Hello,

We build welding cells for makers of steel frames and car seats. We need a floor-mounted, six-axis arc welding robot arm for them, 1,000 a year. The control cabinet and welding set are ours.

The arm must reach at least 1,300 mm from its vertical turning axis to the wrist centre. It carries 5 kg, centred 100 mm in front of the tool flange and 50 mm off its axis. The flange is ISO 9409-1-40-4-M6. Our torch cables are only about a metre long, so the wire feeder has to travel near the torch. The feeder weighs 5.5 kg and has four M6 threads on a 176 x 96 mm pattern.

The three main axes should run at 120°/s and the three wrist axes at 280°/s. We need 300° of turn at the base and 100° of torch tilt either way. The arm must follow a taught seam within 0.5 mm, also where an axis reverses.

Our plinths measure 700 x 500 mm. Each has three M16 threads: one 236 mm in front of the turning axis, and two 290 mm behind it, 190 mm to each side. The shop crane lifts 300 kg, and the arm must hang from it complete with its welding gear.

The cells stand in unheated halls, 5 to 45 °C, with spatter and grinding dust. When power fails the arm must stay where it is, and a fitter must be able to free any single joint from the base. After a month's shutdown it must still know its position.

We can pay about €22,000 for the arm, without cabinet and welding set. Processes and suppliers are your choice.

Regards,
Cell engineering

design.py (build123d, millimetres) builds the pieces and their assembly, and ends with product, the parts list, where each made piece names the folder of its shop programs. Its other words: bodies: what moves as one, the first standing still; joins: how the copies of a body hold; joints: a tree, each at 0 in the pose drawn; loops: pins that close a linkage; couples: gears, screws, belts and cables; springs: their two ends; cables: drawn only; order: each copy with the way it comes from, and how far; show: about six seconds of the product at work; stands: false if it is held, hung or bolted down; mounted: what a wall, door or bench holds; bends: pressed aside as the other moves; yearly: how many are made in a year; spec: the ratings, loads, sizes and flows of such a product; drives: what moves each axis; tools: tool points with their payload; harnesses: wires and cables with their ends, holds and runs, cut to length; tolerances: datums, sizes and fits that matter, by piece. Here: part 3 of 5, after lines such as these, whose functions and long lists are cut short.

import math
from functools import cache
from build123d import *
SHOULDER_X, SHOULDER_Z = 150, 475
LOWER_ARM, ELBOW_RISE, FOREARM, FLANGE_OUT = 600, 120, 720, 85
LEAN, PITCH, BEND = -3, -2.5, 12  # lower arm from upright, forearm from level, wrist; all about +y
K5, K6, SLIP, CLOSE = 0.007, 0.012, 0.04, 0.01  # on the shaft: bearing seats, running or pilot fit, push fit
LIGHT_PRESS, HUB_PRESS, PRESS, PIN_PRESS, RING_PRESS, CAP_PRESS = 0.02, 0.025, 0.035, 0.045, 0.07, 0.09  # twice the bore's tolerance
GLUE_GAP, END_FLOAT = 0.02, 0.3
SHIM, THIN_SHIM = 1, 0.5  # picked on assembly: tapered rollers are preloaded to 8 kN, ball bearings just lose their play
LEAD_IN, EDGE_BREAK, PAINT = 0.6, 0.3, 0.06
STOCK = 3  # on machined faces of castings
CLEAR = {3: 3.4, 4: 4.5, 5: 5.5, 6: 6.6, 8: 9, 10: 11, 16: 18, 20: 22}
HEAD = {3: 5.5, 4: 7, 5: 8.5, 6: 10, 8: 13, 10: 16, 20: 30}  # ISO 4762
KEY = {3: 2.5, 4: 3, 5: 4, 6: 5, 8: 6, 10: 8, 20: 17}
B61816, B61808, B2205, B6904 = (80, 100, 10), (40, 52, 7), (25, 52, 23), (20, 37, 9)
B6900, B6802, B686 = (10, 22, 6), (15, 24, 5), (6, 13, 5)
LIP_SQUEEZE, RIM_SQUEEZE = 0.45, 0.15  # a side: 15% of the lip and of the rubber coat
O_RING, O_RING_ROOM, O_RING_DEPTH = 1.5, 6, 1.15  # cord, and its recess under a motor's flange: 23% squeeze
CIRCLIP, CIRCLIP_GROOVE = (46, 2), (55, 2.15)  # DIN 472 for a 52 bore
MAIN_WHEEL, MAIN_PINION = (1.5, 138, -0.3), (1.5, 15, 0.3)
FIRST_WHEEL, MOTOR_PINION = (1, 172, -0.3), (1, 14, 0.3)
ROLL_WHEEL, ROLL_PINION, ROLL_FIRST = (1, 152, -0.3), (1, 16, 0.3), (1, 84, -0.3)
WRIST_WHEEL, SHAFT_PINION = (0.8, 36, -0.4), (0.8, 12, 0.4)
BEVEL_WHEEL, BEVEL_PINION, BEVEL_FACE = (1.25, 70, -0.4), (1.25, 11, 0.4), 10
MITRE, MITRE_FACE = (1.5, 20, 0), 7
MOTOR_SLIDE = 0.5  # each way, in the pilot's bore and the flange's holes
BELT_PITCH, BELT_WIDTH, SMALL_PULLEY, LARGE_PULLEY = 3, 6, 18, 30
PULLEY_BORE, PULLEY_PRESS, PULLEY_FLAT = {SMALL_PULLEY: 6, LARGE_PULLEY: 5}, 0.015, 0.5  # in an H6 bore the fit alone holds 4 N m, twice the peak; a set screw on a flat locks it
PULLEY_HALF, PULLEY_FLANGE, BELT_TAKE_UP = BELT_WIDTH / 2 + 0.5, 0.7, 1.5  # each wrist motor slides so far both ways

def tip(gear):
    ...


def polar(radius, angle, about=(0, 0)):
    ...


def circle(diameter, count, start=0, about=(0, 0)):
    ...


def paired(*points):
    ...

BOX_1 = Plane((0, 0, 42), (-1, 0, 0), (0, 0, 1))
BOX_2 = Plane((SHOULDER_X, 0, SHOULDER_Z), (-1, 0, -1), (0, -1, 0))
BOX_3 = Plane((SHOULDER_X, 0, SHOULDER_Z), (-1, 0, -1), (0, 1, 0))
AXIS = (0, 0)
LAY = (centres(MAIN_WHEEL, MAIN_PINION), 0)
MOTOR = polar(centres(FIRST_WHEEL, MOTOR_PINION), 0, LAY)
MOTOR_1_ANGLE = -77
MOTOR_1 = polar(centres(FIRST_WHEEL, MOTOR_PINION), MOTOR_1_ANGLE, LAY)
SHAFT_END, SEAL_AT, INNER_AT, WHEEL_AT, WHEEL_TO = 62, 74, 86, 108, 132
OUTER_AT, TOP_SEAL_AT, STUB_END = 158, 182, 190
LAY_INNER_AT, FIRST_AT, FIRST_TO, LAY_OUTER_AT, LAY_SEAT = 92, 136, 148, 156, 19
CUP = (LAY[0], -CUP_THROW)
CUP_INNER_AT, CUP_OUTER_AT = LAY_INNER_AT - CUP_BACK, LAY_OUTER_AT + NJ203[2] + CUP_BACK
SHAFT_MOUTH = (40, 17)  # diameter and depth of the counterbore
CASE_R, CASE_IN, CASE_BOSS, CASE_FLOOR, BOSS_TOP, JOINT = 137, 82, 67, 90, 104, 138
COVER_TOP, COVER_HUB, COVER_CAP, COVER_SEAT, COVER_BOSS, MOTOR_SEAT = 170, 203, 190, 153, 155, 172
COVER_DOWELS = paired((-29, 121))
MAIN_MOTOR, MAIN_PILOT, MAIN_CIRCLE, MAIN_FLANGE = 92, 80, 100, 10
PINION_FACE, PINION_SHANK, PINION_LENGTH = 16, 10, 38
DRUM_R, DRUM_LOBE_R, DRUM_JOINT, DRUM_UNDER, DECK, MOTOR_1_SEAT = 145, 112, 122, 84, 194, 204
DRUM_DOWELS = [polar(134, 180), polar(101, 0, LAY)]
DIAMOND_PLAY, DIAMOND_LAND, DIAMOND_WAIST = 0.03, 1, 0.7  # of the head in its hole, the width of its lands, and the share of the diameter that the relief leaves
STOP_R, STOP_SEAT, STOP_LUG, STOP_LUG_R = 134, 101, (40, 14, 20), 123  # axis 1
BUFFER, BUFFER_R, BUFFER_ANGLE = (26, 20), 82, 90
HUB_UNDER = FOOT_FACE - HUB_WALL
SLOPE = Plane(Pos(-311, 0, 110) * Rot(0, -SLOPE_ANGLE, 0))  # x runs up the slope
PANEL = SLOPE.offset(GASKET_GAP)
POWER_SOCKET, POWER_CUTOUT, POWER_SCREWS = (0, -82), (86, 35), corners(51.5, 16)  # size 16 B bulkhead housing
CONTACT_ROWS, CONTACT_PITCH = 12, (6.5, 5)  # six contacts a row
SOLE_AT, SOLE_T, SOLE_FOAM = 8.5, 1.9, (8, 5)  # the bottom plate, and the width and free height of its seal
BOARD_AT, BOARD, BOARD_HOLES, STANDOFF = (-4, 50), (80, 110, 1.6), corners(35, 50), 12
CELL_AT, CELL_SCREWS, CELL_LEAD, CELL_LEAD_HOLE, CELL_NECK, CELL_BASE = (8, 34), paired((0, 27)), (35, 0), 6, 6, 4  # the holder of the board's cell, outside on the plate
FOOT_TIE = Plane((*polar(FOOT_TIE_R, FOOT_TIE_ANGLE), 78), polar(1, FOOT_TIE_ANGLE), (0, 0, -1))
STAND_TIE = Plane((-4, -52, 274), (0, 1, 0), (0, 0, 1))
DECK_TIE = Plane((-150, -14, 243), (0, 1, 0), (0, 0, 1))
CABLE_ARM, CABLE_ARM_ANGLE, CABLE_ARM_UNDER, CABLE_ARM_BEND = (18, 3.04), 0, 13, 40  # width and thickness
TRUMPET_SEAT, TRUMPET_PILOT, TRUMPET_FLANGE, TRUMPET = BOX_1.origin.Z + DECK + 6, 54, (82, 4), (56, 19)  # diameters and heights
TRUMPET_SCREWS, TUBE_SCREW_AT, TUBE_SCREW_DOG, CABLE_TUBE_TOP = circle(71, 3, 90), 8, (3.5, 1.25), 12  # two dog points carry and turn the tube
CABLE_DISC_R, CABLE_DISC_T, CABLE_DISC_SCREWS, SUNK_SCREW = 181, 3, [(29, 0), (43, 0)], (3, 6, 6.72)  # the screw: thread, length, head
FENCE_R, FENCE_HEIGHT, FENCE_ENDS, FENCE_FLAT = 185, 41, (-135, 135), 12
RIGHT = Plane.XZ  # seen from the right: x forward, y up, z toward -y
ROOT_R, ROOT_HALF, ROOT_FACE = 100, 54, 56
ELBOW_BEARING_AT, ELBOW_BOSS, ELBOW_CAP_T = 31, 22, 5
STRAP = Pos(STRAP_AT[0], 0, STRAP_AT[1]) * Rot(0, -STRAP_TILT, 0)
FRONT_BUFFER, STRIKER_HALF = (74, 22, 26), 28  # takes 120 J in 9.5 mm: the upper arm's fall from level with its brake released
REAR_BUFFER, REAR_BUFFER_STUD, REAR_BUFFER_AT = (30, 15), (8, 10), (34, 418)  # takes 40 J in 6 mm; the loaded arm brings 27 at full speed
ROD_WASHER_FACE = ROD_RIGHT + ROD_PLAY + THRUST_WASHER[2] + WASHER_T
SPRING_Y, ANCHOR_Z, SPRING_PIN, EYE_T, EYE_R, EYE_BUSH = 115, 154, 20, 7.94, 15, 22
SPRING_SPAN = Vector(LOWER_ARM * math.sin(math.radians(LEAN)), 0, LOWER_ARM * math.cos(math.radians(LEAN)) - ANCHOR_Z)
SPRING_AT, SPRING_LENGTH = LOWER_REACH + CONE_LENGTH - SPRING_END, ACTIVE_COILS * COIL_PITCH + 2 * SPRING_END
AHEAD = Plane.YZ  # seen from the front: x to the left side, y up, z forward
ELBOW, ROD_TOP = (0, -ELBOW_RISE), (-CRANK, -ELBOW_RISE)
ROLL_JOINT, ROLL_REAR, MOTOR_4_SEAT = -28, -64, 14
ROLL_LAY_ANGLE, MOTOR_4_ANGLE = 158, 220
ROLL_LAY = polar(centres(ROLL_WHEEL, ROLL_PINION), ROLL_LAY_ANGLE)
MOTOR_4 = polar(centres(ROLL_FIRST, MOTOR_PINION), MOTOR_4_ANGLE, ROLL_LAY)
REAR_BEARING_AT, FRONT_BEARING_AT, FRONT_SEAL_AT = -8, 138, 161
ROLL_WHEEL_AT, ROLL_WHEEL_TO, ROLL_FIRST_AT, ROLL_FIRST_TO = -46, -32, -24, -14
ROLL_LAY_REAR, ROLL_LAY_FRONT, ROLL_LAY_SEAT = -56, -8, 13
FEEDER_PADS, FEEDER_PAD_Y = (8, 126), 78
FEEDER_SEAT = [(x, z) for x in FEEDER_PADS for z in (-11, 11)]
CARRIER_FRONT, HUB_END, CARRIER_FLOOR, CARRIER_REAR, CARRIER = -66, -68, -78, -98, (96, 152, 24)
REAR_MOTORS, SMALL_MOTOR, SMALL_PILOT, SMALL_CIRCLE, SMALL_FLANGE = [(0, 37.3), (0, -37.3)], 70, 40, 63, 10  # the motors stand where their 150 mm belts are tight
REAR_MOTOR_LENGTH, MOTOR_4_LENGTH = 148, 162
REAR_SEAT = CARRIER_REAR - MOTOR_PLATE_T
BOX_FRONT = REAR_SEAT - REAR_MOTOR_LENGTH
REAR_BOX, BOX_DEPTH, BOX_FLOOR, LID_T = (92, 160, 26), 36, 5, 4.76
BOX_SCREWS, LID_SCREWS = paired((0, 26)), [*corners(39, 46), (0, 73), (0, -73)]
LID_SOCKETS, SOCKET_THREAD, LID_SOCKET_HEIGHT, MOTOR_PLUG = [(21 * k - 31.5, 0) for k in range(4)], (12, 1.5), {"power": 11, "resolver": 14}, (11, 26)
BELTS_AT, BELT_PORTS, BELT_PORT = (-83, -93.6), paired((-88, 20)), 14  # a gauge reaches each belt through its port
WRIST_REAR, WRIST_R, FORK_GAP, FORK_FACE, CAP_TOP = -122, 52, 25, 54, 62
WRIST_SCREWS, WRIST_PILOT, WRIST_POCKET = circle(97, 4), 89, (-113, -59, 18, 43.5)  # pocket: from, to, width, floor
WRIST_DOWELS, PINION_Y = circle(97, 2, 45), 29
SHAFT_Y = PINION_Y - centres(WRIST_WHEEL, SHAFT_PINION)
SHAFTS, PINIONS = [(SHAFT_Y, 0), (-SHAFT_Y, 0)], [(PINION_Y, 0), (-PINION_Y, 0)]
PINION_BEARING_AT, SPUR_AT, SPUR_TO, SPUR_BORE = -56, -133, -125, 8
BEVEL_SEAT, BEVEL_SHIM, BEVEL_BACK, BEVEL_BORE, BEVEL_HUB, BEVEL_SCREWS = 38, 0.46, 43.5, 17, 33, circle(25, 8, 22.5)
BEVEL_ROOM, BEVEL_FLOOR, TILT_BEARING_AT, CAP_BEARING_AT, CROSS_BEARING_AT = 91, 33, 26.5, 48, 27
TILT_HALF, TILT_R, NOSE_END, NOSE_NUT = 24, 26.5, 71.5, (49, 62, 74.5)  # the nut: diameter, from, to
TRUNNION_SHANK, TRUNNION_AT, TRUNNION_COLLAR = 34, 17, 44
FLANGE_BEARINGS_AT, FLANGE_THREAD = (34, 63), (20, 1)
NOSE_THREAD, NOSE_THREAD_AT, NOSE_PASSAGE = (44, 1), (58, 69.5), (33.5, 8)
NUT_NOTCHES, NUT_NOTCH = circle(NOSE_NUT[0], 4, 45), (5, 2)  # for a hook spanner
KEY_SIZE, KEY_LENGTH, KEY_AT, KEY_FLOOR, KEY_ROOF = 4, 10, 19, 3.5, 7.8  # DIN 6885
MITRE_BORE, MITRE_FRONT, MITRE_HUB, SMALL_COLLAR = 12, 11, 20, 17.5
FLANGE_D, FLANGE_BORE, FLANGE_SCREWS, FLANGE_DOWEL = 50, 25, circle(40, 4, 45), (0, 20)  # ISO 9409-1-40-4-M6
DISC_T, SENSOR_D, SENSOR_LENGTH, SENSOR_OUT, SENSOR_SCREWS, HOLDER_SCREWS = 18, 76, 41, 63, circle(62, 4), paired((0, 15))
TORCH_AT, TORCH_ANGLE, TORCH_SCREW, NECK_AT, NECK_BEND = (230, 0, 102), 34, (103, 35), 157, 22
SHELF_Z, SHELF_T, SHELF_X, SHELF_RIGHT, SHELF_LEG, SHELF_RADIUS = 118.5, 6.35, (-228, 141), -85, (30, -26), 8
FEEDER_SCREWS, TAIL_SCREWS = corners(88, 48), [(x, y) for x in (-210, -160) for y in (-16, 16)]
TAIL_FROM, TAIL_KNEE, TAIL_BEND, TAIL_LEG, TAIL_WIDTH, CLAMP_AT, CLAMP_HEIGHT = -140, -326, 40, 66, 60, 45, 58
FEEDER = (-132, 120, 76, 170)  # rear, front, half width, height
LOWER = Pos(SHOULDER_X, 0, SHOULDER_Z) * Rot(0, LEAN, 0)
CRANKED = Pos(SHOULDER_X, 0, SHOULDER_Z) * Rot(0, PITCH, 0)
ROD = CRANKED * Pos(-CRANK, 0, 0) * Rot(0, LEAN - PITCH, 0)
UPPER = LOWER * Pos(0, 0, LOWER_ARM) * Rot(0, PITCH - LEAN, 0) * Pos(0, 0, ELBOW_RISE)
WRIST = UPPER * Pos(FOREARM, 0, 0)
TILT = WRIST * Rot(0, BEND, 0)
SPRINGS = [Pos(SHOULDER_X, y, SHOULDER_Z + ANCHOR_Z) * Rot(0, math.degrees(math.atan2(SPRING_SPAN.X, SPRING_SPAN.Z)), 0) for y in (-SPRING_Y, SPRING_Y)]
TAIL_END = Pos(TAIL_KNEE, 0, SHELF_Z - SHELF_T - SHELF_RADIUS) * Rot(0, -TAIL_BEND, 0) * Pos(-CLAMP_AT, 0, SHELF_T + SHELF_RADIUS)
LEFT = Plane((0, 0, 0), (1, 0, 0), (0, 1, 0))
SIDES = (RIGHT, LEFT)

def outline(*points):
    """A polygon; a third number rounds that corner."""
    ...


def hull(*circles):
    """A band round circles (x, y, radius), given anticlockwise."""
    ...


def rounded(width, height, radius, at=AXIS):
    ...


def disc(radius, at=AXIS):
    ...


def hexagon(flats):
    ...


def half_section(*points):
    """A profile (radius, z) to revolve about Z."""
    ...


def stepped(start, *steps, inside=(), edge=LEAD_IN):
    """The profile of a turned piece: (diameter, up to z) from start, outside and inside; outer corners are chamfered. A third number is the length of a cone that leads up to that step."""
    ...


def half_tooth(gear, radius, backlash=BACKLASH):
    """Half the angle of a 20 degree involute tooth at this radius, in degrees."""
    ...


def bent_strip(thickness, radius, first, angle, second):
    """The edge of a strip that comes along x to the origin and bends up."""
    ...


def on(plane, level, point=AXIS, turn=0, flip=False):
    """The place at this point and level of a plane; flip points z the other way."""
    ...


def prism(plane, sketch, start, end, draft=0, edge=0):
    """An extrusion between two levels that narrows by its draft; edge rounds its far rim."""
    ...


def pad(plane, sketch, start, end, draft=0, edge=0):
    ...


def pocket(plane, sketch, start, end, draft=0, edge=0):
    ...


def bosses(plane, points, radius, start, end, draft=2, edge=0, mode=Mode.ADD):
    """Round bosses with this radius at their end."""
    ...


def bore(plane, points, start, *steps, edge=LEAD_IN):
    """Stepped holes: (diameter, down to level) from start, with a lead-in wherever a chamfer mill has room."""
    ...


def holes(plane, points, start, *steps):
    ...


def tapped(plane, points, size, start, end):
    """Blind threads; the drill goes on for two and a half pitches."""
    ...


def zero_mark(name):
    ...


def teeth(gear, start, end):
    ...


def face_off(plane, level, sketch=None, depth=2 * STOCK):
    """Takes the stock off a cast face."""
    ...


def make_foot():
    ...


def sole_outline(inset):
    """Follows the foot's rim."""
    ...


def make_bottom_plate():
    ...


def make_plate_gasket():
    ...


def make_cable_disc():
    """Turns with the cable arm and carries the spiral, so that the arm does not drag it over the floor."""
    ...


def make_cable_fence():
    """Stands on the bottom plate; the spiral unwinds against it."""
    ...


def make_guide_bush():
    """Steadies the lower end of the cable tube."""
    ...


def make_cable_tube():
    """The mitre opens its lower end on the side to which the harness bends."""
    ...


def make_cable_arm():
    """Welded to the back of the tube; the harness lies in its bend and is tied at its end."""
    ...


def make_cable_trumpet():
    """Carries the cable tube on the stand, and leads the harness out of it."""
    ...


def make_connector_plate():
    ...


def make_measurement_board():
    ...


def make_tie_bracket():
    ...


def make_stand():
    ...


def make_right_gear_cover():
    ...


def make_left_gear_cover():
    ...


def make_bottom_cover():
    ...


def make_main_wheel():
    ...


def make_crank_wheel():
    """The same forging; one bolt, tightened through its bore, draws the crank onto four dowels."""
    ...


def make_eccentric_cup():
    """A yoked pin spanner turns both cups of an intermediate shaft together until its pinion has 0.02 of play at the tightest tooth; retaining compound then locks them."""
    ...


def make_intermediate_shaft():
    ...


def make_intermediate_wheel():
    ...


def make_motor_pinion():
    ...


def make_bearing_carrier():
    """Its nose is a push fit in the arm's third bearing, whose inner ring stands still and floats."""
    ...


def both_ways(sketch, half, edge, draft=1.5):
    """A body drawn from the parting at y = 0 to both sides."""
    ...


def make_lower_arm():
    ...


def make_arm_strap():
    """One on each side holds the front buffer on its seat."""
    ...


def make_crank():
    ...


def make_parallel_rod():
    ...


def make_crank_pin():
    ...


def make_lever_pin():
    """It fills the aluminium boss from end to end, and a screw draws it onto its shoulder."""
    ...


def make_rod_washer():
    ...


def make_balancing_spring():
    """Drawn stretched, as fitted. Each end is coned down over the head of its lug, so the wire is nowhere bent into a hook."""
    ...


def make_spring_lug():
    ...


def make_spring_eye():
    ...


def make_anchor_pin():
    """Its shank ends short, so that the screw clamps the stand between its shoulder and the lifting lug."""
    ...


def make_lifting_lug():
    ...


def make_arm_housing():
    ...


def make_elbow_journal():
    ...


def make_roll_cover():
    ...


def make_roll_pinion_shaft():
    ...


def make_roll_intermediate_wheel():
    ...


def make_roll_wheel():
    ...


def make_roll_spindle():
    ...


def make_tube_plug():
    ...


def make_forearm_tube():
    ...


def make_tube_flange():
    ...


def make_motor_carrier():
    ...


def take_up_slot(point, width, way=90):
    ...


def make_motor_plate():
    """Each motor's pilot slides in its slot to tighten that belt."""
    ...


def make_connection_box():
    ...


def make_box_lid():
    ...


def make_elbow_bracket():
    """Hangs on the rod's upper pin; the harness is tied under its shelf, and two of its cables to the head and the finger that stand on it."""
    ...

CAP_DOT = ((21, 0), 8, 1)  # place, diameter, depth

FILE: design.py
@cache
def make_wrist_cap():
    """A long M6 screw in place of the grease plug jacks it off."""
    with BuildPart() as part:
        seat, spigot = CAP_BEARING_AT + B6802[2] + THIN_SHIM, (BEVEL_ROOM + CAP_PRESS) / 2
        revolve(half_section((B6802[1] / 2 + 0.4, CAP_BEARING_AT), (spigot - LEAD_IN, CAP_BEARING_AT), (spigot, CAP_BEARING_AT + LEAD_IN), (spigot, FORK_FACE), (48, FORK_FACE), (48, FORK_FACE + 2), (37, CAP_TOP - 1), (17, CAP_TOP - 1), (16, CAP_TOP),
                             (3, CAP_TOP), (3, seat + 1), (10.5, seat + 1), (10.5, seat), (B6802[1] / 2, seat), (B6802[1] / 2, CAP_BEARING_AT + 0.4)))
        holes(Plane.XY, CAP_DOT[:1], CAP_TOP - 1, (CAP_DOT[1], CAP_TOP - 1 - CAP_DOT[2]))
    return part.part


@cache
def make_wrist_spur_wheel():
    with BuildPart() as part:
        revolve(stepped(SPUR_AT, (tip(WRIST_WHEEL), SPUR_TO), (13.4, WRIST_REAR), inside=[(SPUR_BORE, WRIST_REAR)], edge=0.3))
        teeth(WRIST_WHEEL, SPUR_AT, SPUR_TO)
    return part.part


@cache
def make_pinion_spacer():
    with BuildPart() as part:
        revolve(stepped(WRIST_REAR + B6900[2], (B6900[1] - 0.1, PINION_BEARING_AT), edge=0.3))
        holes(Plane.XY, [AXIS], WRIST_REAR, (18, PINION_BEARING_AT))
    return part.part


@cache
def make_bevel_shim():
    """Lapped on assembly to the thickness at which the bevel wheel runs without play."""
    with BuildPart() as part:
        extrude(disc(BEVEL_HUB / 2), BEVEL_SHIM)
        holes(Plane.XY, [AXIS], 0, (BEVEL_BORE + 0.4, BEVEL_SHIM))
        holes(Plane.XY, BEVEL_SCREWS, 0, (CLEAR[4], BEVEL_SHIM))
    return part.part


@cache
def cast_tilt_body():
    with BuildPart() as part:
        pad(RIGHT, disc(TILT_R), -TILT_HALF - 1, TILT_HALF + 1)
        revolve(AHEAD * half_section((0, 0), (23.5, 0), (22.5, NOSE_END + 1), (0, NOSE_END + 1)), Axis.X)
        pocket(RIGHT, disc(TRUNNION_SHANK / 2 - 1), -30, 30)
        holes(AHEAD, [AXIS], NOSE_END + 1, (NOSE_PASSAGE[0] - 2, NOSE_PASSAGE[1] + 1))
    return part.part


NOSE_OUTLINE = [(22.8, NOSE_THREAD_AT[0]), (NOSE_THREAD[0] / 2, NOSE_THREAD_AT[0]), (NOSE_THREAD[0] / 2, NOSE_THREAD_AT[1] - 0.8), (21.2, NOSE_THREAD_AT[1]), (21.2, NOSE_END)]


def make_tilt_body():
    with BuildPart() as part:
        add(cast_tilt_body())
        face_off(AHEAD, NOSE_END)
        revolve(AHEAD * half_section(*NOSE_OUTLINE, (24, NOSE_END)), Axis.X, mode=Mode.SUBTRACT)
        for side in (1, -1):
            face_off(RIGHT, side * TILT_HALF, depth=side * STOCK)
            bore(RIGHT, [AXIS], side * TILT_HALF, (TRUNNION_SHANK, 0))
        bore(AHEAD, [AXIS], NOSE_END, (B6904[1], FLANGE_BEARINGS_AT[0] - THIN_SHIM), NOSE_PASSAGE)
        zero_mark("Tilt body")
    return part.part


def make_nose_nut():
    """Its lip clamps both outer rings of axis 6 and their spacer against the shoulder in the tilt body."""
    d, start, end = NOSE_NUT
    with BuildPart() as part:
        revolve(stepped(start, (d, end), inside=[(NOSE_THREAD[0], NOSE_THREAD_AT[1] + 0.5), (NOSE_THREAD[0] - NOSE_THREAD[1], FLANGE_BEARINGS_AT[1] + B6904[2]), (32, end)], edge=0.3))
        holes(Plane.XY, NUT_NOTCHES, end, (NUT_NOTCH[0], end - NUT_NOTCH[1]))
    return part.part


TRUNNION_STEPS = [(TRUNNION_SHANK + RING_PRESS, TILT_HALF), (B61808[0] + K6, TILT_BEARING_AT + B61808[2] + THIN_SHIM), (TRUNNION_COLLAR, BEVEL_SEAT - 1.5)]  # the press pushes on the collar
CROSS_FLANGE_AT = CROSS_BEARING_AT + B6802[2] + 1


def key_outline(inset=0):
    return hull(*[(0, KEY_AT + end * (KEY_LENGTH - KEY_SIZE) / 2, KEY_SIZE / 2 - inset) for end in (-1, 1)])


@cache
def make_key():
    return prism(AHEAD, key_outline(), KEY_FLOOR, KEY_FLOOR + KEY_SIZE)


def make_tilt_trunnion():
    with BuildPart() as part:
        revolve(stepped(TRUNNION_AT, *TRUNNION_STEPS, (BEVEL_HUB, BEVEL_SEAT), (BEVEL_BORE - CLOSE, BEVEL_BACK), edge=0.4))
        tapped(Plane.XY, BEVEL_SCREWS, 4, BEVEL_SEAT, BEVEL_SEAT - 7)
    return part.part


def make_hollow_trunnion():
    """The cross shaft's bearing sits beyond the part that the press fit squeezes."""
    with BuildPart() as part:
        revolve(stepped(TRUNNION_AT, *TRUNNION_STEPS, inside=[(MITRE_HUB + 1.5, CROSS_BEARING_AT), (B6802[1] + GLUE_GAP, CROSS_BEARING_AT + B6802[2]), (BEVEL_HUB + 1, TRUNNION_STEPS[-1][1])], edge=0.4))
    return part.part


def make_cross_shaft():
    with BuildPart() as part:
        revolve(stepped(MITRE_FRONT, (MITRE_BORE + HUB_PRESS, CROSS_BEARING_AT), (B6802[0] + K5, CROSS_BEARING_AT + B6802[2]), (SMALL_COLLAR, CROSS_FLANGE_AT), (BEVEL_HUB, BEVEL_SEAT),
                        (BEVEL_BORE - CLOSE, CAP_BEARING_AT), (B6802[0] - CLOSE, CAP_BEARING_AT + B6802[2]), edge=0.3))
        holes(Plane.XY, BEVEL_SCREWS, BEVEL_SEAT, (4, CROSS_FLANGE_AT))
        pocket(AHEAD, key_outline(), KEY_FLOOR, KEY_ROOF)
    return part.part


def make_tool_flange():
    with BuildPart() as part:
        rear, front = FLANGE_BEARINGS_AT
        revolve(stepped(MITRE_FRONT, (MITRE_BORE + HUB_PRESS, CROSS_BEARING_AT), (FLANGE_THREAD[0], rear), (B6904[0] + K6, front + B6904[2]), (24, FLANGE_OUT - 10), (FLANGE_D, FLANGE_OUT), edge=0.4))
        pocket(Plane.XY, Face(disc(12).outer_wire(), [disc(9.2).outer_wire()]), rear - 1, rear + 1)  # thread relief
        bore(Plane.XY, [AXIS], FLANGE_OUT, (FLANGE_BORE, FLANGE_OUT - 6))
        holes(Plane.XY, [*FLANGE_SCREWS, FLANGE_DOWEL], FLANGE_OUT, (6, FLANGE_OUT - 10))
        pocket(AHEAD, key_outline(), KEY_FLOOR, KEY_ROOF)
        zero_mark("Tool flange")
    return part.part


def make_flange_spacer():
    with BuildPart() as part:
        revolve(stepped(FLANGE_BEARINGS_AT[0] + B6904[2], (B6904[1] - 0.1, FLANGE_BEARINGS_AT[1]), inside=[(32, FLANGE_BEARINGS_AT[1])], edge=0.4))
    return part.part


def make_flange_sleeve():
    """Between the inner rings, so that the lock nut's pull does not pass through the balls."""
    with BuildPart() as part:
        revolve(stepped(FLANGE_BEARINGS_AT[0] + B6904[2], (24.5, FLANGE_BEARINGS_AT[1]), inside=[(B6904[0] + 0.1, FLANGE_BEARINGS_AT[1])], edge=0.4))
    return part.part

# ================================================================ mounts for the welding gear
def make_insulating_disc():
    with BuildPart() as part:
        revolve(stepped(-4, (FLANGE_BORE - 0.1, 0), (56, 8), (SENSOR_D, DISC_T), edge=1))
        holes(Plane.XY, FLANGE_SCREWS, DISC_T, (13, 8), (CLEAR[6], 0))
        holes(Plane.XY, [FLANGE_DOWEL], DISC_T, (6, 0))
        holes(Plane.XY, SENSOR_SCREWS, DISC_T, (5, 8))
    return part.part


def bent_feeder_bracket():
    with BuildPart() as part:
        knee, (width, bottom) = FEEDER_PAD_Y - SHELF_RADIUS, SHELF_LEG
        pad(Plane.XY, outline((SHELF_X[0], SHELF_RIGHT, 10), (SHELF_X[1], SHELF_RIGHT, 10), (SHELF_X[1], knee - 6), (SHELF_X[0], knee - 6, 10)), SHELF_Z, SHELF_Z + SHELF_T)
        for x in FEEDER_PADS:
            pad(Plane((x, knee, SHELF_Z + SHELF_T), (0, 1, 0), (-1, 0, 0)), bent_strip(SHELF_T, SHELF_RADIUS, 10, 90, SHELF_Z - SHELF_RADIUS - bottom), -width / 2, width / 2)
        holes(RIGHT, FEEDER_SEAT, -FEEDER_PAD_Y, (CLEAR[8], -FEEDER_PAD_Y - SHELF_T))
        holes(Plane.XY, FEEDER_SCREWS + TAIL_SCREWS, SHELF_Z, (CLEAR[6], SHELF_Z + SHELF_T))
    return part.part


def make_feeder_bracket():
    """Its cut edges are broken on both faces of the sheet."""
    with BuildPart() as part:
        add(bent_feeder_bracket())
        sheet = [face for face in part.faces() if all(abs(edge.length - SHELF_T) > 0.001 for edge in face.edges())]
        rims = [edge for face in sheet for edge in face.outer_wire().edges()]
        chamfer([edge for edge in rims if rims.count(edge) == 1], EDGE_BREAK)
    return part.part


CLAMP_SCREWS = paired((0, 21))


def make_conduit_arm():
    with BuildPart() as part:
        pad(Plane((TAIL_KNEE, 0, SHELF_Z), (-1, 0, 0), (0, -1, 0)), bent_strip(SHELF_T, SHELF_RADIUS, TAIL_FROM - TAIL_KNEE, TAIL_BEND, TAIL_LEG), -TAIL_WIDTH / 2, TAIL_WIDTH / 2)
        holes(Plane.XY, TAIL_SCREWS, SHELF_Z, (CLEAR[6], SHELF_Z - SHELF_T))
        holes(Plane(TAIL_END), CLAMP_SCREWS, 0, (CLEAR[6], -SHELF_T))
    return part.part


# ================================================================ bought parts
@cache
def make_screw(size, length):
    """ISO 4762."""
    with BuildPart() as part:
        r, head, point = size / 2, HEAD[size] / 2, min(0.12 * size, 0.6)
        revolve(half_section((0, -length), (r - point, -length), (r, point - length), (r, 0), (head, 0), (head, 0.9 * size), (head - 0.1 * size, size), (0, size)))
        pocket(Plane.XY, hexagon(KEY[size]), size, 0.45 * size)
    return part.part


@cache
def make_sunk_screw():
    """ISO 10642."""
    size, length, head = SUNK_SCREW
    with BuildPart() as part:
        r = size / 2
        revolve(half_section((0, -length), (0.8 * r, -length), (r, 0.2 * r - length), (r, r - head / 2), (head / 2, 0), (0, 0)))
        pocket(Plane.XY, hexagon(2), 0, -1.3)
    return part.part


@cache
def make_nut(size, flats, height, insert=0.0):
    with BuildPart() as part:
        extrude(hexagon(flats), height)
        if insert:
            pad(Plane.XY, disc(0.47 * flats), height, height + insert, 20)
        holes(Plane.XY, [AXIS], 0, (size, height + insert))
    return part.part


@cache
def make_ring_nut(size, outside, height):
    """DIN 981."""
    with BuildPart() as part:
        revolve(half_section((size / 2, 0), (size / 2 + 2.5, 0), (outside / 2, 1.5), (outside / 2, height), (size / 2, height)))
        with PolarLocations(outside / 2, 4, 45):
            Box(4, 5, 3 * height, mode=Mode.SUBTRACT)
    return part.part


@cache
def make_ring(inside, outside, height, edge=0.0):
    """Washers, bushes, pins and caps."""
    with BuildPart() as part:
        revolve(stepped(0, (outside, height), inside=[(inside, height)], edge=edge))
    return part.part


@cache
def make_diamond_pin(d, length):
    """Its shank is round, p6 in H7; its head is relieved along x, which points at the cover's other dowel."""
    half = length / 2
    with BuildPart() as part:
        revolve(stepped(-half, (d + LIGHT_PRESS, 0), (d - DIAMOND_PLAY, half)))
        relief = outline((DIAMOND_LAND / 2, -d / 2), (d, -d / 2), (d, d / 2), (DIAMOND_LAND / 2, d / 2), (DIAMOND_WAIST * d / 2, 0))
        for turn in (0, 180):
            pocket(Plane.XY.rotated((0, 0, turn)), relief, 0, half)
    return part.part


@cache
def make_plug(size, length, head, height, key):
    with BuildPart() as part:
        revolve(stepped(-length, *([(size, 0), (head, height)] if height else [(size, 0)]), edge=0.4))
        pocket(Plane.XY, hexagon(key), height, height - 0.6 * key)
    return part.part


def rolling_set(bearing, play=0.0):
    d, outside, width = bearing
    middle, half = (d + outside) / 4, 0.14 * (outside - d) + play
    return half_section(*[(middle + u * half, width / 2 + v * (0.28 * width + play)) for u, v in ((-1, -1), (1, -1), (1, 1), (-1, 1))])  # balls or rollers as one ring


@cache
def make_inner_ring(bearing):
    d, outside, width = bearing
    with BuildPart() as part:
        revolve(stepped(0, (d + (outside - d) / 3, width), inside=[(d, width)], edge=0.3 if d < 15 else 0.5))
        revolve(rolling_set(bearing, 0.02), mode=Mode.SUBTRACT)
    return part.part


@cache
def make_outer_ring(bearing):
    d, outside, width = bearing
    with BuildPart() as part:
        revolve(stepped(0, (outside, width), inside=[(outside - (outside - d) / 3, width)], edge=0.3 if d < 15 else 0.5))
        revolve(rolling_set(bearing))
    return part.part


@cache
def make_lip_seal(seal):
    """At its free size; its open side looks along +z."""
    unit = min(seal[2] / 8, 1)
    r, outside, width = seal[0] / 2, seal[1] / 2 + RIM_SQUEEZE, seal[2]
    lip = [(3, 2), (3, width / unit - 1), (1, width / unit - 1), (-LIP_SQUEEZE, width / unit - 2.5), (1, 3), (1, 0)]
    with BuildPart() as part:
        revolve(half_section((outside - unit / 2, 0), (outside, unit / 2), (outside, width), (outside - 2 * unit, width), (outside - 2 * unit, 2 * unit), *[(r + u * unit, v * unit) for u, v in lip]))
    return part.part


@cache
def make_tube_screw():
    """ISO 4028, from the shoulder behind its dog point."""
    with BuildPart() as part:
        dog, top = TUBE_SCREW_DOG[0], 10 - TUBE_SCREW_DOG[1]
        revolve(stepped(-TUBE_SCREW_DOG[1], (dog, 0), (5, top), edge=0.3))
        pocket(Plane.XY, hexagon(2.5), top, top - 3)
    return part.part


def make_front_buffer():
    with BuildPart() as part:
        extrude(rounded(*FRONT_BUFFER[:2], 1), FRONT_BUFFER[2])
    return part.part


def make_rear_buffer():
    with BuildPart() as part:
        revolve(stepped(-REAR_BUFFER_STUD[1], (REAR_BUFFER_STUD[0], 0), REAR_BUFFER))
    return part.part


def make_foam_strip():
    """At its free height."""
    width, height = SOLE_FOAM
    with BuildPart() as part:
        pad(Plane.XY, sole_outline(2), 0, height)
        pocket(Plane.XY, sole_outline(2 + width), 0, height)
    return part.part


@cache
def make_o_ring(inside):
    with BuildPart() as part:
        Torus((inside + O_RING) / 2, O_RING / 2)
    return part.part


@cache
def make_circlip():
    """DIN 472, as it lies in its groove."""
    inside, thickness = CIRCLIP
    eyes = paired((inside / 2 - 0.5, 6.5))
    with BuildPart() as part:
        revolve(stepped(0, (CIRCLIP_GROOVE[0], thickness), inside=[(inside, thickness)], edge=0))
        pocket(Plane.XY, rounded(14, 12, 1, (inside / 2, 0)), 0, thickness)
        bosses(Plane.XY, eyes, 2.8, 0, thickness, 0)
        holes(Plane.XY, eyes, 0, (2.5, thickness))
    return part.part


def motor_frame(size, pilot, bolt_circle, flange, screw, length, shaft, slide=MOTOR_SLIDE):
    """A servo motor's flange and frame, with channels for the screws and room for rotor, brake and resolver."""
    def section(inset):
        half, land = size / 2 - inset, bolt_circle / 2 * math.cos(math.radians(45)) - HEAD[screw] / 2 - slide - 0.6 - inset
        quarter = [(half, land, 2), (land + 1, land + 1, 4), (land, half, 2)]
        return outline(*[(*polar(math.hypot(x, y), math.degrees(math.atan2(y, x)) + turn), r) for turn in range(0, 360, 90) for x, y, r in quarter])

    pad(Plane.XY, rounded(size, size, size / 8), 0, flange)
    pad(Plane.XY, section(0.6), flange, length - 10)
    for start, end in ((flange, flange + 14), (flange + 15, length - 46), (length - 45, length - 10)):  # end shield, stator and brake housing, with a seam between them
        pad(Plane.XY, section(0), start, end)
    pad(Plane.XY, rounded(size, size, size / 6), length - 10, length)
    revolve(stepped(-3, (pilot - SLIP, 1)))
    revolve(stepped(-3, *[(d + 0.4, z) for d, z in rotor_steps(size, length, shaft, 0.2)], edge=0), mode=Mode.SUBTRACT)


def rating_plate(side, size, width, length, level):
    pad(RIGHT, rounded(width, length, 2, (0, level)), side * (size / 2 - 1), side * (size / 2 + 0.5))


def rotor_steps(size, length, shaft, play=0.0):
    """Journal, magnets, journal, brake disc, journal, resolver."""
    return [(shaft, 22 - play), (0.48 * size, length - 58 + play), (shaft, length - 40 - play), (0.55 * size, length - 35 + play), (shaft, length - 20 - play), (0.3 * size, length - 12 + play)]


MAIN_SOCKETS, SMALL_SOCKETS, SOCKET_HEIGHT = paired((74, 20)), [(58, -10), (86, -10)], 14
REAR_SOCKETS = paired((REAR_MOTORS[0][1] - MOTOR_PLUG[1], MOTOR_PLUG[0]))


def terminal_box(shape, screws, sockets, level):
    """A motor's lidded connection box, with its power and resolver sockets underneath."""
    pad(Plane.XY, shape(0), level + 26, level, 2, 3)
    pad(Plane.XY, shape(1.5), level + 26, level + 35, 8, 4)
    bosses(Plane.XY, screws, 3.5, level + 34, level + 37.5, 0, 1)
    for point in sockets:
        pad(Plane.XY, hexagon(22).moved(Pos(*point)), level, level - 6)
    bosses(Plane.XY, sockets, 9, level - 6, level - SOCKET_HEIGHT, 0)


@cache
def make_main_motor(length):
    with BuildPart() as part:
        motor_frame(MAIN_MOTOR, MAIN_PILOT, MAIN_CIRCLE, MAIN_FLANGE, 6, length, 19)
        holes(Plane.XY, circle(MAIN_CIRCLE, 4, 45), 0, (6 + 2 * MOTOR_SLIDE, MAIN_FLANGE))
        terminal_box(lambda more: hull((*AXIS, 55 + more), (80, -26, 15 + more), (80, 26, 15 + more)), [*paired((82, 27), (10, 46)), (-47, 0)], MAIN_SOCKETS, length)
        bosses(Plane.XY, [AXIS], 24, length + 34, length + 39, 30, 2)
        rating_plate(1, MAIN_MOTOR, 46, 20, length / 2)
    return part.part


def make_roll_motor():
    with BuildPart() as part:
        motor_frame(SMALL_MOTOR, SMALL_PILOT, SMALL_CIRCLE, SMALL_FLANGE, 5, MOTOR_4_LENGTH, 15)
        holes(Plane.XY, circle(SMALL_CIRCLE, 4, 45), 0, (5 + 2 * MOTOR_SLIDE, SMALL_FLANGE))
        terminal_box(lambda more: rounded(140 + 2 * more, 76 + 2 * more, 12, (30, 0)), paired((-31, 29), (91, 29)), SMALL_SOCKETS, MOTOR_4_LENGTH)
    return part.part


@cache
def make_wrist_motor():
    with BuildPart() as part:
        motor_frame(SMALL_MOTOR, SMALL_PILOT, SMALL_CIRCLE, SMALL_FLANGE, 5, REAR_MOTOR_LENGTH, 12, BELT_TAKE_UP)
        for point in circle(SMALL_CIRCLE, 4, 45):
            pocket(Plane.XY, take_up_slot(point, CLEAR[5], 0), 0, SMALL_FLANGE)
            holes(Plane.XY, [point], REAR_MOTOR_LENGTH, (6.5, REAR_MOTOR_LENGTH - 10))  # a long key reaches the screw
        holes(Plane.XY, BOX_SCREWS, REAR_MOTOR_LENGTH, (4, REAR_MOTOR_LENGTH - 9))
        rating_plate(-1, SMALL_MOTOR, 16, 48, 83)
        for point in REAR_SOCKETS:
            pad(Plane.XY, rounded(10, 15, 1, point), REAR_MOTOR_LENGTH, REAR_MOTOR_LENGTH + 4)
    return part.part


@cache
def make_rotor(size, length, shaft, out, hollow=True):
    """A hollow shaft end takes the pinion's shank; one with a flat takes a pulley."""
    with BuildPart() as part:
        revolve(stepped(-out, *([] if hollow else [(PULLEY_BORE[SMALL_PULLEY] + PULLEY_PRESS, -4)]), *rotor_steps(size, length, shaft), edge=0.3))
        if hollow:
            bore(Plane.XY, [AXIS], -out, (PINION_SHANK, PINION_LENGTH - PINION_FACE + 2 - out))
        else:
            pocket(Plane.XY, rounded(4, 8, 0.5, (PULLEY_FLAT - PULLEY_BORE[SMALL_PULLEY] / 2 - 2, 0)), -out, -6)
    return part.part


def pulley_radius(count):
    """To the tips of a 3MGT pulley."""
    return count * BELT_PITCH / (2 * math.pi) - 0.38


@cache
def make_pulley(count, side):
    """Each has one flange: the shaft's in front of the belt and the motor's behind it, so that belt and motor slide on from the rear."""
    with BuildPart() as part:
        r = pulley_radius(count)
        Cylinder(r, 2 * PULLEY_HALF)
        with PolarLocations(r - 0.3, count):
            Cylinder(0.95, 2 * PULLEY_HALF, mode=Mode.SUBTRACT)
        pad(Plane.XY, disc(r + 1.6), side * PULLEY_HALF, side * (PULLEY_HALF + PULLEY_FLANGE))
        Hole(PULLEY_BORE[count] / 2)
        holes(AHEAD, [AXIS], 0, (3, r))
    return part.part


@cache
def make_belt():
    """Its teeth are left off."""
    small, large = (*REAR_MOTORS[0], pulley_radius(SMALL_PULLEY)), (SHAFT_Y, 0, pulley_radius(LARGE_PULLEY))
    with BuildPart() as part:
        pad(Plane.XY, hull(*[(x, y, r + 1.2) for x, y, r in (small, large)]), -BELT_WIDTH / 2, BELT_WIDTH / 2)
        pocket(Plane.XY, hull(*[(x, y, r + 0.02) for x, y, r in (small, large)]), -BELT_WIDTH, BELT_WIDTH)
    return part.part


def cone_point(gear, mate, height, inset=0.0):
    """(radius, z) of a bevel gear whose apex is the origin: so high over the pitch cone, and so far in from the heel."""
    cone, reach = math.atan2(gear[1], mate[1]), gear[0] * math.hypot(gear[1], mate[1]) / 2
    share = 1 - inset / reach
    return share * (reach * math.sin(cone) + height * math.cos(cone)), share * (reach * math.cos(cone) - height * math.sin(cone))


def bevel_rim(gear, mate, face):
    """Root and tip at the toe, then tip and root at the heel."""
    root, top = gear[0] * (gear[2] - 1.5), gear[0] * (gear[2] + 1)
    return [cone_point(gear, mate, height, inset) for height, inset in ((root, face), (top, face), (top, 0), (root, 0))]


def bevel_teeth(gear, mate, face, turn=0):
    """Cuts the gaps; a tooth stands at this turn."""
    module, count, shift = gear
    spread = math.hypot(count, mate[1]) / mate[1]
    back = (module, count * spread, shift)

    def flank(height, side, inset):
        radius, z = cone_point(gear, mate, height, inset)
        return (*polar(radius, side * (180 / count - spread * half_tooth(back, module * back[1] / 2 + height))), z)

    heights = [module * (shift + k) for k in (-1.25, -0.7, -0.25, 0.2, 0.65, 1.1)]
    section = [*((h, 1) for h in heights), (heights[-1] + module / 2, 0), *((h, -1) for h in heights[::-1])]
    gap = Solid.make_loft([Wire.make_polygon([flank(h, side, inset) for h, side in section]) for inset in (face + 0.3, -0.3)], ruled=True)
    with PolarLocations(0, count, turn + 180 / count):
        add(gap, mode=Mode.SUBTRACT)


@cache
def make_bevel_wheel():
    rim, front, back = bevel_rim(BEVEL_WHEEL, BEVEL_PINION, BEVEL_FACE), BEVEL_SEAT + BEVEL_SHIM - PINION_Y, BEVEL_BACK - PINION_Y
    with BuildPart() as part:
        revolve(half_section((0, front), (rim[0][0] - 2, front), *rim, (rim[-1][0], back - 1), (rim[-1][0] - 1, back), (0, back)))
        bore(Plane.XY, [AXIS], front, (BEVEL_BORE, back), edge=0.4)
        holes(Plane.XY, BEVEL_SCREWS, front, (CLEAR[4], back))
        bevel_teeth(BEVEL_WHEEL, BEVEL_PINION, BEVEL_FACE)
    return part.part


@cache
def make_bevel_pinion():
    rim, shoulder = bevel_rim(BEVEL_PINION, BEVEL_WHEEL, BEVEL_FACE), -PINION_BEARING_AT - B6900[2]
    with BuildPart() as part:
        revolve(half_section((0, rim[0][1]), *rim, (rim[-1][0], shoulder - 4), (6.7, shoulder - 2), (6.7, shoulder), (0, shoulder)))
        revolve(stepped(shoulder - 1, (B6900[0] + K5, -WRIST_REAR - 0.2), (SPUR_BORE + LIGHT_PRESS, -SPUR_AT), edge=0.3))
        bevel_teeth(BEVEL_PINION, BEVEL_WHEEL, BEVEL_FACE)
    return part.part


@cache
def make_mitre_gear():
    rim, r = bevel_rim(MITRE, MITRE, MITRE_FACE), MITRE_BORE / 2
    with BuildPart() as part:
        revolve(half_section((r, rim[0][1]), *rim, (MITRE_HUB / 2, rim[-1][1]), (MITRE_HUB / 2, CROSS_BEARING_AT - 1.5), (SMALL_COLLAR / 2, CROSS_BEARING_AT), (r + 0.4, CROSS_BEARING_AT), (r, CROSS_BEARING_AT - 0.4)))
        bevel_teeth(MITRE, MITRE, MITRE_FACE, 90 / MITRE[1])
        Box(KEY_ROOF, KEY_SIZE, CROSS_BEARING_AT, align=(Align.MIN, Align.CENTER, Align.MIN), mode=Mode.SUBTRACT)
    return part.part


@cache
def make_lid_socket(height):
    with BuildPart() as part:
        revolve(stepped(-6, (SOCKET_THREAD[0], height)))
        pad(Plane.XY, Face(hexagon(14.5).outer_wire(), [disc(5).outer_wire()]), 0, 4)
    return part.part


def make_power_socket():
    with BuildPart() as part:
        extrude(rounded(113, 43, 4), 4)
        pad(Plane.XY, rounded(93, 43, 5), 4, 28)
        pocket(Plane.XY, rounded(86, 36, 3), 28, 16)
        pad(Plane.XY, rounded(POWER_CUTOUT[0] - 2, POWER_CUTOUT[1] - 1, 2), 0, -14)
        holes(Plane.XY, POWER_SCREWS, 0, (CLEAR[4], 4))
        with Locations((0, 0, 20)), GridLocations(*CONTACT_PITCH, CONTACT_ROWS, 6):
            Cylinder(0.8, 8)
    return part.part


def make_signal_socket():
    with BuildPart() as part:
        revolve(stepped(-18, (20, 0), (27, 3), (23, 20)))
        holes(Plane.XY, [AXIS], 20, (19, 18))
    return part.part


def make_cell_holder():
    """The cell comes out under a screw cap; the lead leaves the sealed base through a neck, which lines the plate's hole."""
    with BuildPart() as part:
        axis = (0, 24)
        extrude(rounded(84, 22, 4), 12)
        pad(Plane.XY, hull(*[(*p, 7) for p in CELL_SCREWS]), 0, CELL_BASE)
        pad(AHEAD, disc(19.5, axis), -44, 42, 0, 3)
        pad(AHEAD, disc(21.5, axis), -43, -55, 0, 2)
        pad(Plane.XY, disc(CELL_LEAD_HOLE / 2 - 0.3, CELL_LEAD), 0, -CELL_NECK)
        holes(Plane.XY, CELL_SCREWS, 0, (CLEAR[4], CELL_BASE))
    return part.part


@cache
def make_release_button():
    """The button lies 6 mm down in its collar, where a finger reaches it and a boot does not."""
    with BuildPart() as part:
        revolve(stepped(-18, (12, 0), (19, 11)))
        holes(Plane.XY, [AXIS], 11, (16, 3))
        bosses(Plane.XY, [AXIS], 5, 3, 5, 0, 0.8)
    return part.part


@cache
def make_port_plug():
    with BuildPart() as part:
        revolve(stepped(-7, (BELT_PORT + 2 * RIM_SQUEEZE, 0), (BELT_PORT + 3, 1.2), edge=0.4))
    return part.part


@cache
def make_standoff():
    with BuildPart() as part:
        extrude(hexagon(5.5), STANDOFF)
        pad(Plane.XY, disc(1.5), 0, -4)
        holes(Plane.XY, [AXIS], STANDOFF, (3, STANDOFF - 7))
    return part.part


FEEDER_OUTLET, FEEDER_INLET = (0, 100), (20, 36)


def make_wire_feeder():
    with BuildPart() as part:
        rear, front, half, height = FEEDER
        both_ways(outline((rear + 16, 8, 6), (front - 16, 8, 6), (front, 42, 6), (front, height, 16), (rear, height, 16), (rear, 42, 6)), half, 4, 0)
        pad(RIGHT, rounded(front - rear - 14, height - 54, 10, ((front + rear) / 2, height / 2 + 20)), half, half + 4, 10, 2)  # door over the feed rolls
        bosses(RIGHT, [(-98, 28), (48, 28)], 9, half, half + 9, 5, 2)  # inching and gas test buttons
        bosses(Plane.XY, FEEDER_SCREWS, 12, 8, 0, 0)
        for x in (-80, 50):  # feet
            pad(RIGHT, outline((x - 14, 9), (x - 10, 2, 1), (x + 10, 2, 1), (x + 14, 9)), 5 - half, half - 5)
        holes(Plane.XY, FEEDER_SCREWS, 0, (6, 14))
        bosses(AHEAD, [FEEDER_OUTLET], 24, front - 1, front + 45, 0, 4)
        bosses(AHEAD, [FEEDER_INLET], 26, rear + 20, rear - 14, 0, 3)
    return part.part


def make_conduit_clamp():
    with BuildPart() as part:
        extrude(rounded(34, 58, 4), 12)
        pad(Plane.XY, rounded(24, 22, 4), 12, CLAMP_HEIGHT - 28)
        pad(AHEAD, disc(34, (0, CLAMP_HEIGHT)), -18, 18)
        pad(AHEAD, rounded(18, 16, 3, (0, CLAMP_HEIGHT + 36)), -14, 14)
        holes(AHEAD, [(0, CLAMP_HEIGHT)], -18, (50, 18))
        holes(Plane.XY, CLAMP_SCREWS, 0, (6, 12))
    return part.part


def make_user_plug():
    with BuildPart() as part:
        revolve(stepped(0, (18, 4), (23, 20), (28, 60), (31, 82), inside=[(0, 66), (26, 82)], edge=1))
    return part.part


def make_collision_sensor():
    with BuildPart() as part:
        revolve(stepped(0, (SENSOR_D, 8), (SENSOR_D - 2, 28), (SENSOR_D, SENSOR_LENGTH), (30, SENSOR_OUT - 10), (46, SENSOR_OUT), edge=1.5))
        holes(Plane.XY, SENSOR_SCREWS, SENSOR_LENGTH, (9.5, SENSOR_LENGTH - 6), (CLEAR[5], 0))
        holes(Plane.XY, HOLDER_SCREWS, SENSOR_OUT, (6, SENSOR_OUT - 9.5))
    return part.part


def make_torch_holder():
    with BuildPart() as part:
        seat, ring = FLANGE_OUT + DISC_T + SENSOR_OUT, Plane(Pos(TORCH_AT) * Rot(0, TORCH_ANGLE, 0) * AHEAD.location)
        pad(AHEAD, rounded(46, 80, 16), seat, seat + 16, 0, 2)
        both_ways(outline((seat + 1, 28, 3), (228, 30, 6), (288, -2, 6), (308, 20, 3), (294, 32, 3), (282, 24, 4), (198, 84, 4), (seat + 1, 42, 3)), 11, 2, 0)
        for side in (1, -1):
            pocket(RIGHT, hull((222, 50, 5), (270, 19, 5)), side * 11, side * 9)
            pad(RIGHT, outline((seat + 1, 30), (seat + 16, 30), (seat + 19, 42), (208, 66), (196, 78), (seat + 1, 42)), side * 8, side * 14, 5)  # cheek of the foot, which takes the arm
        pad(ring, disc(31), 92, 114)
        pad(ring, rounded(18, 18, 2, (0, 33)), 92, 114)
        pocket(ring, rounded(2, 30, 0.5, (0, 30)), 90, 116)
        holes(ring, [AXIS], 80, (44, 130))
        holes(Plane(Pos(TORCH_AT) * Rot(0, TORCH_ANGLE, 0) * RIGHT.location), [TORCH_SCREW], 9, (CLEAR[5], 0), (5, -9))
        holes(AHEAD, HOLDER_SCREWS, seat + 16, (11, seat + 8), (CLEAR[6], seat))
    return part.part


def make_torch_body():
    with BuildPart() as part:
        pad(AHEAD, rounded(44, 48, 10), 0, 84, 0, 4)
        revolve(AHEAD * half_section((0, -22), (19, -22), (21, 0), (21, 84), (22, 84), (22, 122), (16, 146), (16, NECK_AT), (9.5, NECK_AT), (9.5, NECK_AT - 20), (0, NECK_AT - 20)), Axis.X)
        pad(AHEAD, rounded(47, 51, 11), -2, 20, 0, 2)  # cap over the cable's connection
        for x in range(26, 82, 5):  # ribs of the grip
            pad(AHEAD, rounded(46, 20, 2, (0, 2)), x, x + 2.5)
        for point in circle(45, 8, 22.5):  # flutes of the neck's nut
            pocket(AHEAD, disc(4, point), 117, 146)
        pad(AHEAD, Face(disc(17.5).outer_wire(), disc(12).wires()), NECK_AT - 9, NECK_AT - 3)
    return part.part


NECK_STRAIGHT, NECK_RADIUS, NOZZLE = 126, 60, 56
NOZZLE_AT = Pos(NECK_AT + NECK_STRAIGHT, 0, -NECK_RADIUS) * Rot(0, NECK_BEND, 0) * Pos(0, 0, NECK_RADIUS)


def make_torch_neck():
    with BuildPart() as part:
        bend = NECK_AT + NECK_STRAIGHT
        pad(AHEAD, disc(9.5), NECK_AT - 20, bend)
        revolve(disc(9.5).moved(on(AHEAD, bend)), Axis((bend, 0, -NECK_RADIUS), (0, 1, 0)), NECK_BEND)
        nozzle = half_section((0, 0), (12, 0), (12, 8), (11, 9), (12.5, 10), (12.5, 36), (9, NOZZLE), (7.5, NOZZLE), (7.5, 40), (3, 40), (2, NOZZLE), (0, NOZZLE))
        add(Solid.revolve(nozzle, 360, Axis.Z).moved(NOZZLE_AT * AHEAD.location))
    return part.part


# ================================================================ where the copies sit
def meshed(driver, turn, direction, driven):
    """The turn that puts a gap of the driven gear at the driver's tooth."""
    return direction + 180 + ((direction - turn) * driver[1] + 180) / driven[1]


def along_arm(level, point=AXIS, turn=0, flip=False, frame=UPPER):
    return frame * on(AHEAD, level, point, turn, flip)


def heading(start, end):
    return math.degrees(math.atan2(end[1] - start[1], end[0] - start[0]))


def both_sides(frame, level, point=AXIS, flip=False):
    """Right, then left, with z pointing outward."""
    return [frame * Pos(point[0], 0, point[1]) * on(side, level, flip=flip) for side in SIDES]


BOXES = (BOX_1, BOX_2, BOX_3)
WHEEL_TURNS = (0, -LEAN, PITCH)
COVER_JOINTS = [(BOX_1, DRUM_JOINT, *DRUM_DOWELS), (BOX_2, JOINT, *COVER_DOWELS[::-1]), (BOX_3, JOINT, *COVER_DOWELS)]  # the round dowel, then the diamond pin
DIAMOND_PINS = [on(box, level, pin, heading(pin, dowel), flip=box is BOX_1) for box, level, dowel, pin in COVER_JOINTS]
MAIN_MOTORS = [on(BOX_1, MOTOR_1_SEAT, MOTOR_1), on(BOX_2, MOTOR_SEAT, MOTOR), on(BOX_3, MOTOR_SEAT, MOTOR)]
ROLL_MOTOR = along_arm(MOTOR_4_SEAT, MOTOR_4, -90)
WRIST_MOTORS = [along_arm(REAR_SEAT, p, turn, True) for p, turn in zip(REAR_MOTORS, (-90, 90))]
PINION_AT, ROLL_PINION_AT = FIRST_AT - 2, ROLL_FIRST_AT - 2
MOTOR_PINIONS = [*(on(box, PINION_AT, p, meshed(FIRST_WHEEL, 0, way, MOTOR_PINION)) for box, p, way in zip(BOXES, (MOTOR_1, MOTOR, MOTOR), (MOTOR_1_ANGLE, 0, 0))),
                 along_arm(ROLL_PINION_AT, MOTOR_4, meshed(ROLL_FIRST, 0, MOTOR_4_ANGLE, MOTOR_PINION))]
MAIN_MOTOR_SCREWS = [motor * on(Plane.XY, MAIN_FLANGE, polar(MAIN_CIRCLE / 2, a), a) for motor in MAIN_MOTORS for a in range(45, 360, 90)]
SMALL_MOTOR_SCREWS = [motor * on(Plane.XY, SMALL_FLANGE, polar(SMALL_CIRCLE / 2, a), a) for motor in (ROLL_MOTOR, *WRIST_MOTORS) for a in range(45, 360, 90)]
WRIST_SCREWS_AT = [along_arm(WRIST_POCKET[0], p, 90 * k, frame=WRIST) for k, p in enumerate(WRIST_SCREWS)]
MAIN_BEARINGS = [*(on(box, INNER_AT) for box in BOXES), along_arm(REAR_BEARING_AT), along_arm(FRONT_BEARING_AT)]
STUB_BEARINGS = [on(box, OUTER_AT) for box in BOXES]
CUPS = [*(on(box, CUP_INNER_AT, CUP) for box in BOXES), *(on(box, CUP_OUTER_AT, CUP, 180, True) for box in BOXES)]
LAY_BEARINGS = [on(box, level, LAY) for level in (LAY_INNER_AT + END_FLOAT, LAY_OUTER_AT) for box in BOXES]
ROD_ENDS = [ROD, ROD * Pos(0, 0, LOWER_ARM)]
ROD_BEARINGS = [end * on(LEFT, -B2205[2] / 2) for end in ROD_ENDS]
ELBOW_BEARINGS = both_sides(UPPER, ELBOW_BEARING_AT, ELBOW)
PINION_BEARINGS = [*(along_arm(level, ROLL_LAY) for level in (ROLL_LAY_FRONT, ROLL_LAY_REAR + END_FLOAT)), *(along_arm(level, p, frame=WRIST) for p in PINIONS for level in (PINION_BEARING_AT, WRIST_REAR))]
SHAFT_BEARINGS = [along_arm(level, p) for level in (CARRIER_FLOOR, FOREARM + WRIST_REAR) for p in SHAFTS]
MOTOR_PULLEYS, SHAFT_PULLEYS = ([along_arm(level, p, turn) for level, p, turn in zip(BELTS_AT, points, (90, -90))] for points in (REAR_MOTORS, SHAFTS))
MITRE_GEARS = [TILT * RIGHT.location, along_arm(0, frame=TILT)]
BEVEL_RATIO = BEVEL_WHEEL[1] / BEVEL_PINION[1]
BEVEL_PINIONS = [along_arm(0, p, turn + 180 / BEVEL_PINION[1], True, WRIST) for p, turn in zip(PINIONS, (BEND * BEVEL_RATIO, 180 - BEND * BEVEL_RATIO))]
BUFFERS = [Pos(-STOP_R, 0, STOP_SEAT), LOWER * on(RIGHT, ROOT_FACE, (BUFFER_R, 0))]
TILT_BEARINGS = both_sides(WRIST, TILT_BEARING_AT)
CROSS_BEARINGS = [TILT * on(RIGHT, level) for level in (CAP_BEARING_AT, CROSS_BEARING_AT)]
FLANGE_BEARINGS = [along_arm(level, frame=TILT) for level in FLANGE_BEARINGS_AT]
SPRING_PINS = [spring * end for spring in SPRINGS for end in (Pos(), Pos(0, 0, SPRING_SPAN.length))]
LIFTING_LUGS = [Plane((SHOULDER_X, side * JOINT, SHOULDER_Z + ANCHOR_Z), (0, 0, 1), (0, side, 0)).location for side in (-1, 1)]
ELBOW_BRACKET = UPPER * on(RIGHT, ROD_WASHER_FACE, ROD_TOP, 90)

REAR_END = along_arm(BOX_FRONT, flip=True)
COMB_PLACE = REAR_END * Pos(0, 0, BOX_DEPTH + LID_T)
LID_SOCKETS_AT = [COMB_PLACE * Pos(*p) for p in LID_SOCKETS]
BOARD_PLACE = on(PANEL, -STANDOFF, BOARD_AT, flip=True)
TUBE_TURN = Rot(0, 0, CABLE_ARM_ANGLE)
CABLE_ARM_PLACE = TUBE_TURN * Pos(0, 0, CABLE_ARM_UNDER)
SENSOR_AT = FLANGE_OUT + DISC_T
PROTECTOR = UPPER * Pos(-457, 0, -35) * Rot(0, 5, 0)
USER_PLUG = UPPER * Pos(-106, -73, -90) * Rot(0, 172, 0)
FEEDER_PLACE = UPPER * Pos(0, 0, SHELF_Z + SHELF_T)

if __name__ == "__main__":
    assembly = Compound(children=[
        Pos() * make_foot(),  # Foot-1
        Pos(0, 0, SOLE_AT - SOLE_T) * make_bottom_plate(),  # Bottom plate-1
        SLOPE.location * make_plate_gasket(),  # Plate gasket-1
        PANEL.location * make_connector_plate(),  # Connector plate-1
        BOARD_PLACE * make_measurement_board(),  # Measurement board-1
        *[tie.location * make_tie_bracket() for tie in (FOOT_TIE, STAND_TIE, DECK_TIE)],  # Tie bracket
        Pos(0, 0, TRUMPET_SEAT) * make_cable_trumpet(),  # Cable trumpet-1
        TUBE_TURN * make_cable_tube(),  # Cable tube-1
        CABLE_ARM_PLACE * make_cable_arm(),  # Cable arm-1
        Pos(0, 0, HUB_UNDER + SHAFT_MOUTH[1]) * make_guide_bush(),  # Guide bush-1
        CABLE_ARM_PLACE * Pos(0, 0, -CABLE_DISC_T) * make_cable_disc(),  # Cable disc-1
        Rot(0, 0, FENCE_ENDS[0] + 90) * Pos(0, -FENCE_R, SOLE_AT) * make_cable_fence(),  # Cable fence-1
        Pos() * make_stand(),  # Stand-1
        BOX_1.location * make_bottom_cover(),  # Bottom cover-1
        BOX_2.location * make_right_gear_cover(),  # Right gear cover-1
        BOX_3.location * make_left_gear_cover(),  # Left gear cover-1
        *[on(box, 0, turn=turn) * make_main_wheel() for box, turn in zip(BOXES[:2], WHEEL_TURNS)],  # Main wheel
        on(BOX_3, 0, turn=PITCH) * make_crank_wheel(),  # Crank wheel-1
        *[at * make_eccentric_cup() for at in CUPS],  # Eccentric cup
        *[on(box, 0, LAY, meshed(MAIN_WHEEL, turn, 0, MAIN_PINION)) * make_intermediate_shaft() for box, turn in zip(BOXES, WHEEL_TURNS)],  # Intermediate shaft
        *[on(box, 0, LAY) * make_intermediate_wheel() for box in BOXES],  # Intermediate wheel
        *[at * make_motor_pinion() for at in MOTOR_PINIONS],  # Motor pinion
        BOX_3.location * make_bearing_carrier(),  # Bearing carrier-1
        LOWER * make_lower_arm(),  # Lower arm-1
        *[LOWER * STRAP * Rot(turn, 0, 0) * make_arm_strap() for turn in (0, 180)],  # Arm strap
        CRANKED * make_crank(),  # Crank-1
        ROD * make_parallel_rod(),  # Parallel rod-1
        ROD_ENDS[0] * LEFT.location * make_crank_pin(),  # Crank pin-1
        ROD_ENDS[1] * LEFT.location * make_lever_pin(),  # Lever pin-1
        *[end * RIGHT.location * make_rod_washer() for end in ROD_ENDS],  # Rod washer
        *[at * on(Plane.XY, SPRING_AT, turn=-45) * make_balancing_spring() for at in SPRINGS],  # Balancing spring
        *[at * make_spring_lug() for at in SPRING_PINS[::2]],  # Spring lug
        *[at * Rot(180, 0, 0) * make_spring_eye() for at in SPRING_PINS[1::2]],  # Spring eye
        *[at * make_anchor_pin() for at in both_sides(Pos(), 0, (SHOULDER_X, SHOULDER_Z + ANCHOR_Z))],  # Anchor pin
        *[at * make_lifting_lug() for at in LIFTING_LUGS],  # Lifting lug
        UPPER * make_arm_housing(),  # Arm housing-1
        *[at * make_elbow_journal() for at in both_sides(UPPER, 0, ELBOW)],  # Elbow journal
        ELBOW_BRACKET * make_elbow_bracket(),  # Elbow bracket-1
        UPPER * make_roll_cover(),  # Roll cover-1
        along_arm(0, ROLL_LAY, meshed(ROLL_WHEEL, 0, ROLL_LAY_ANGLE, ROLL_PINION)) * make_roll_pinion_shaft(),  # Roll pinion shaft-1
        along_arm(0, ROLL_LAY) * make_roll_intermediate_wheel(),  # Roll intermediate wheel-1
        along_arm(0) * make_roll_wheel(),  # Roll wheel-1
        along_arm(0) * make_roll_spindle(),  # Roll spindle-1
        along_arm(0) * make_tube_plug(),  # Tube plug-1
        along_arm(0) * make_forearm_tube(),  # Forearm tube-1
        along_arm(0) * make_tube_flange(),  # Tube flange-1
        UPPER * make_motor_carrier(),  # Motor carrier-1
        along_arm(REAR_SEAT) * make_motor_plate(),  # Motor plate-1
        REAR_END * make_connection_box(),  # Connection box-1
        REAR_END * Pos(0, 0, BOX_DEPTH) * make_box_lid(),  # Box lid-1
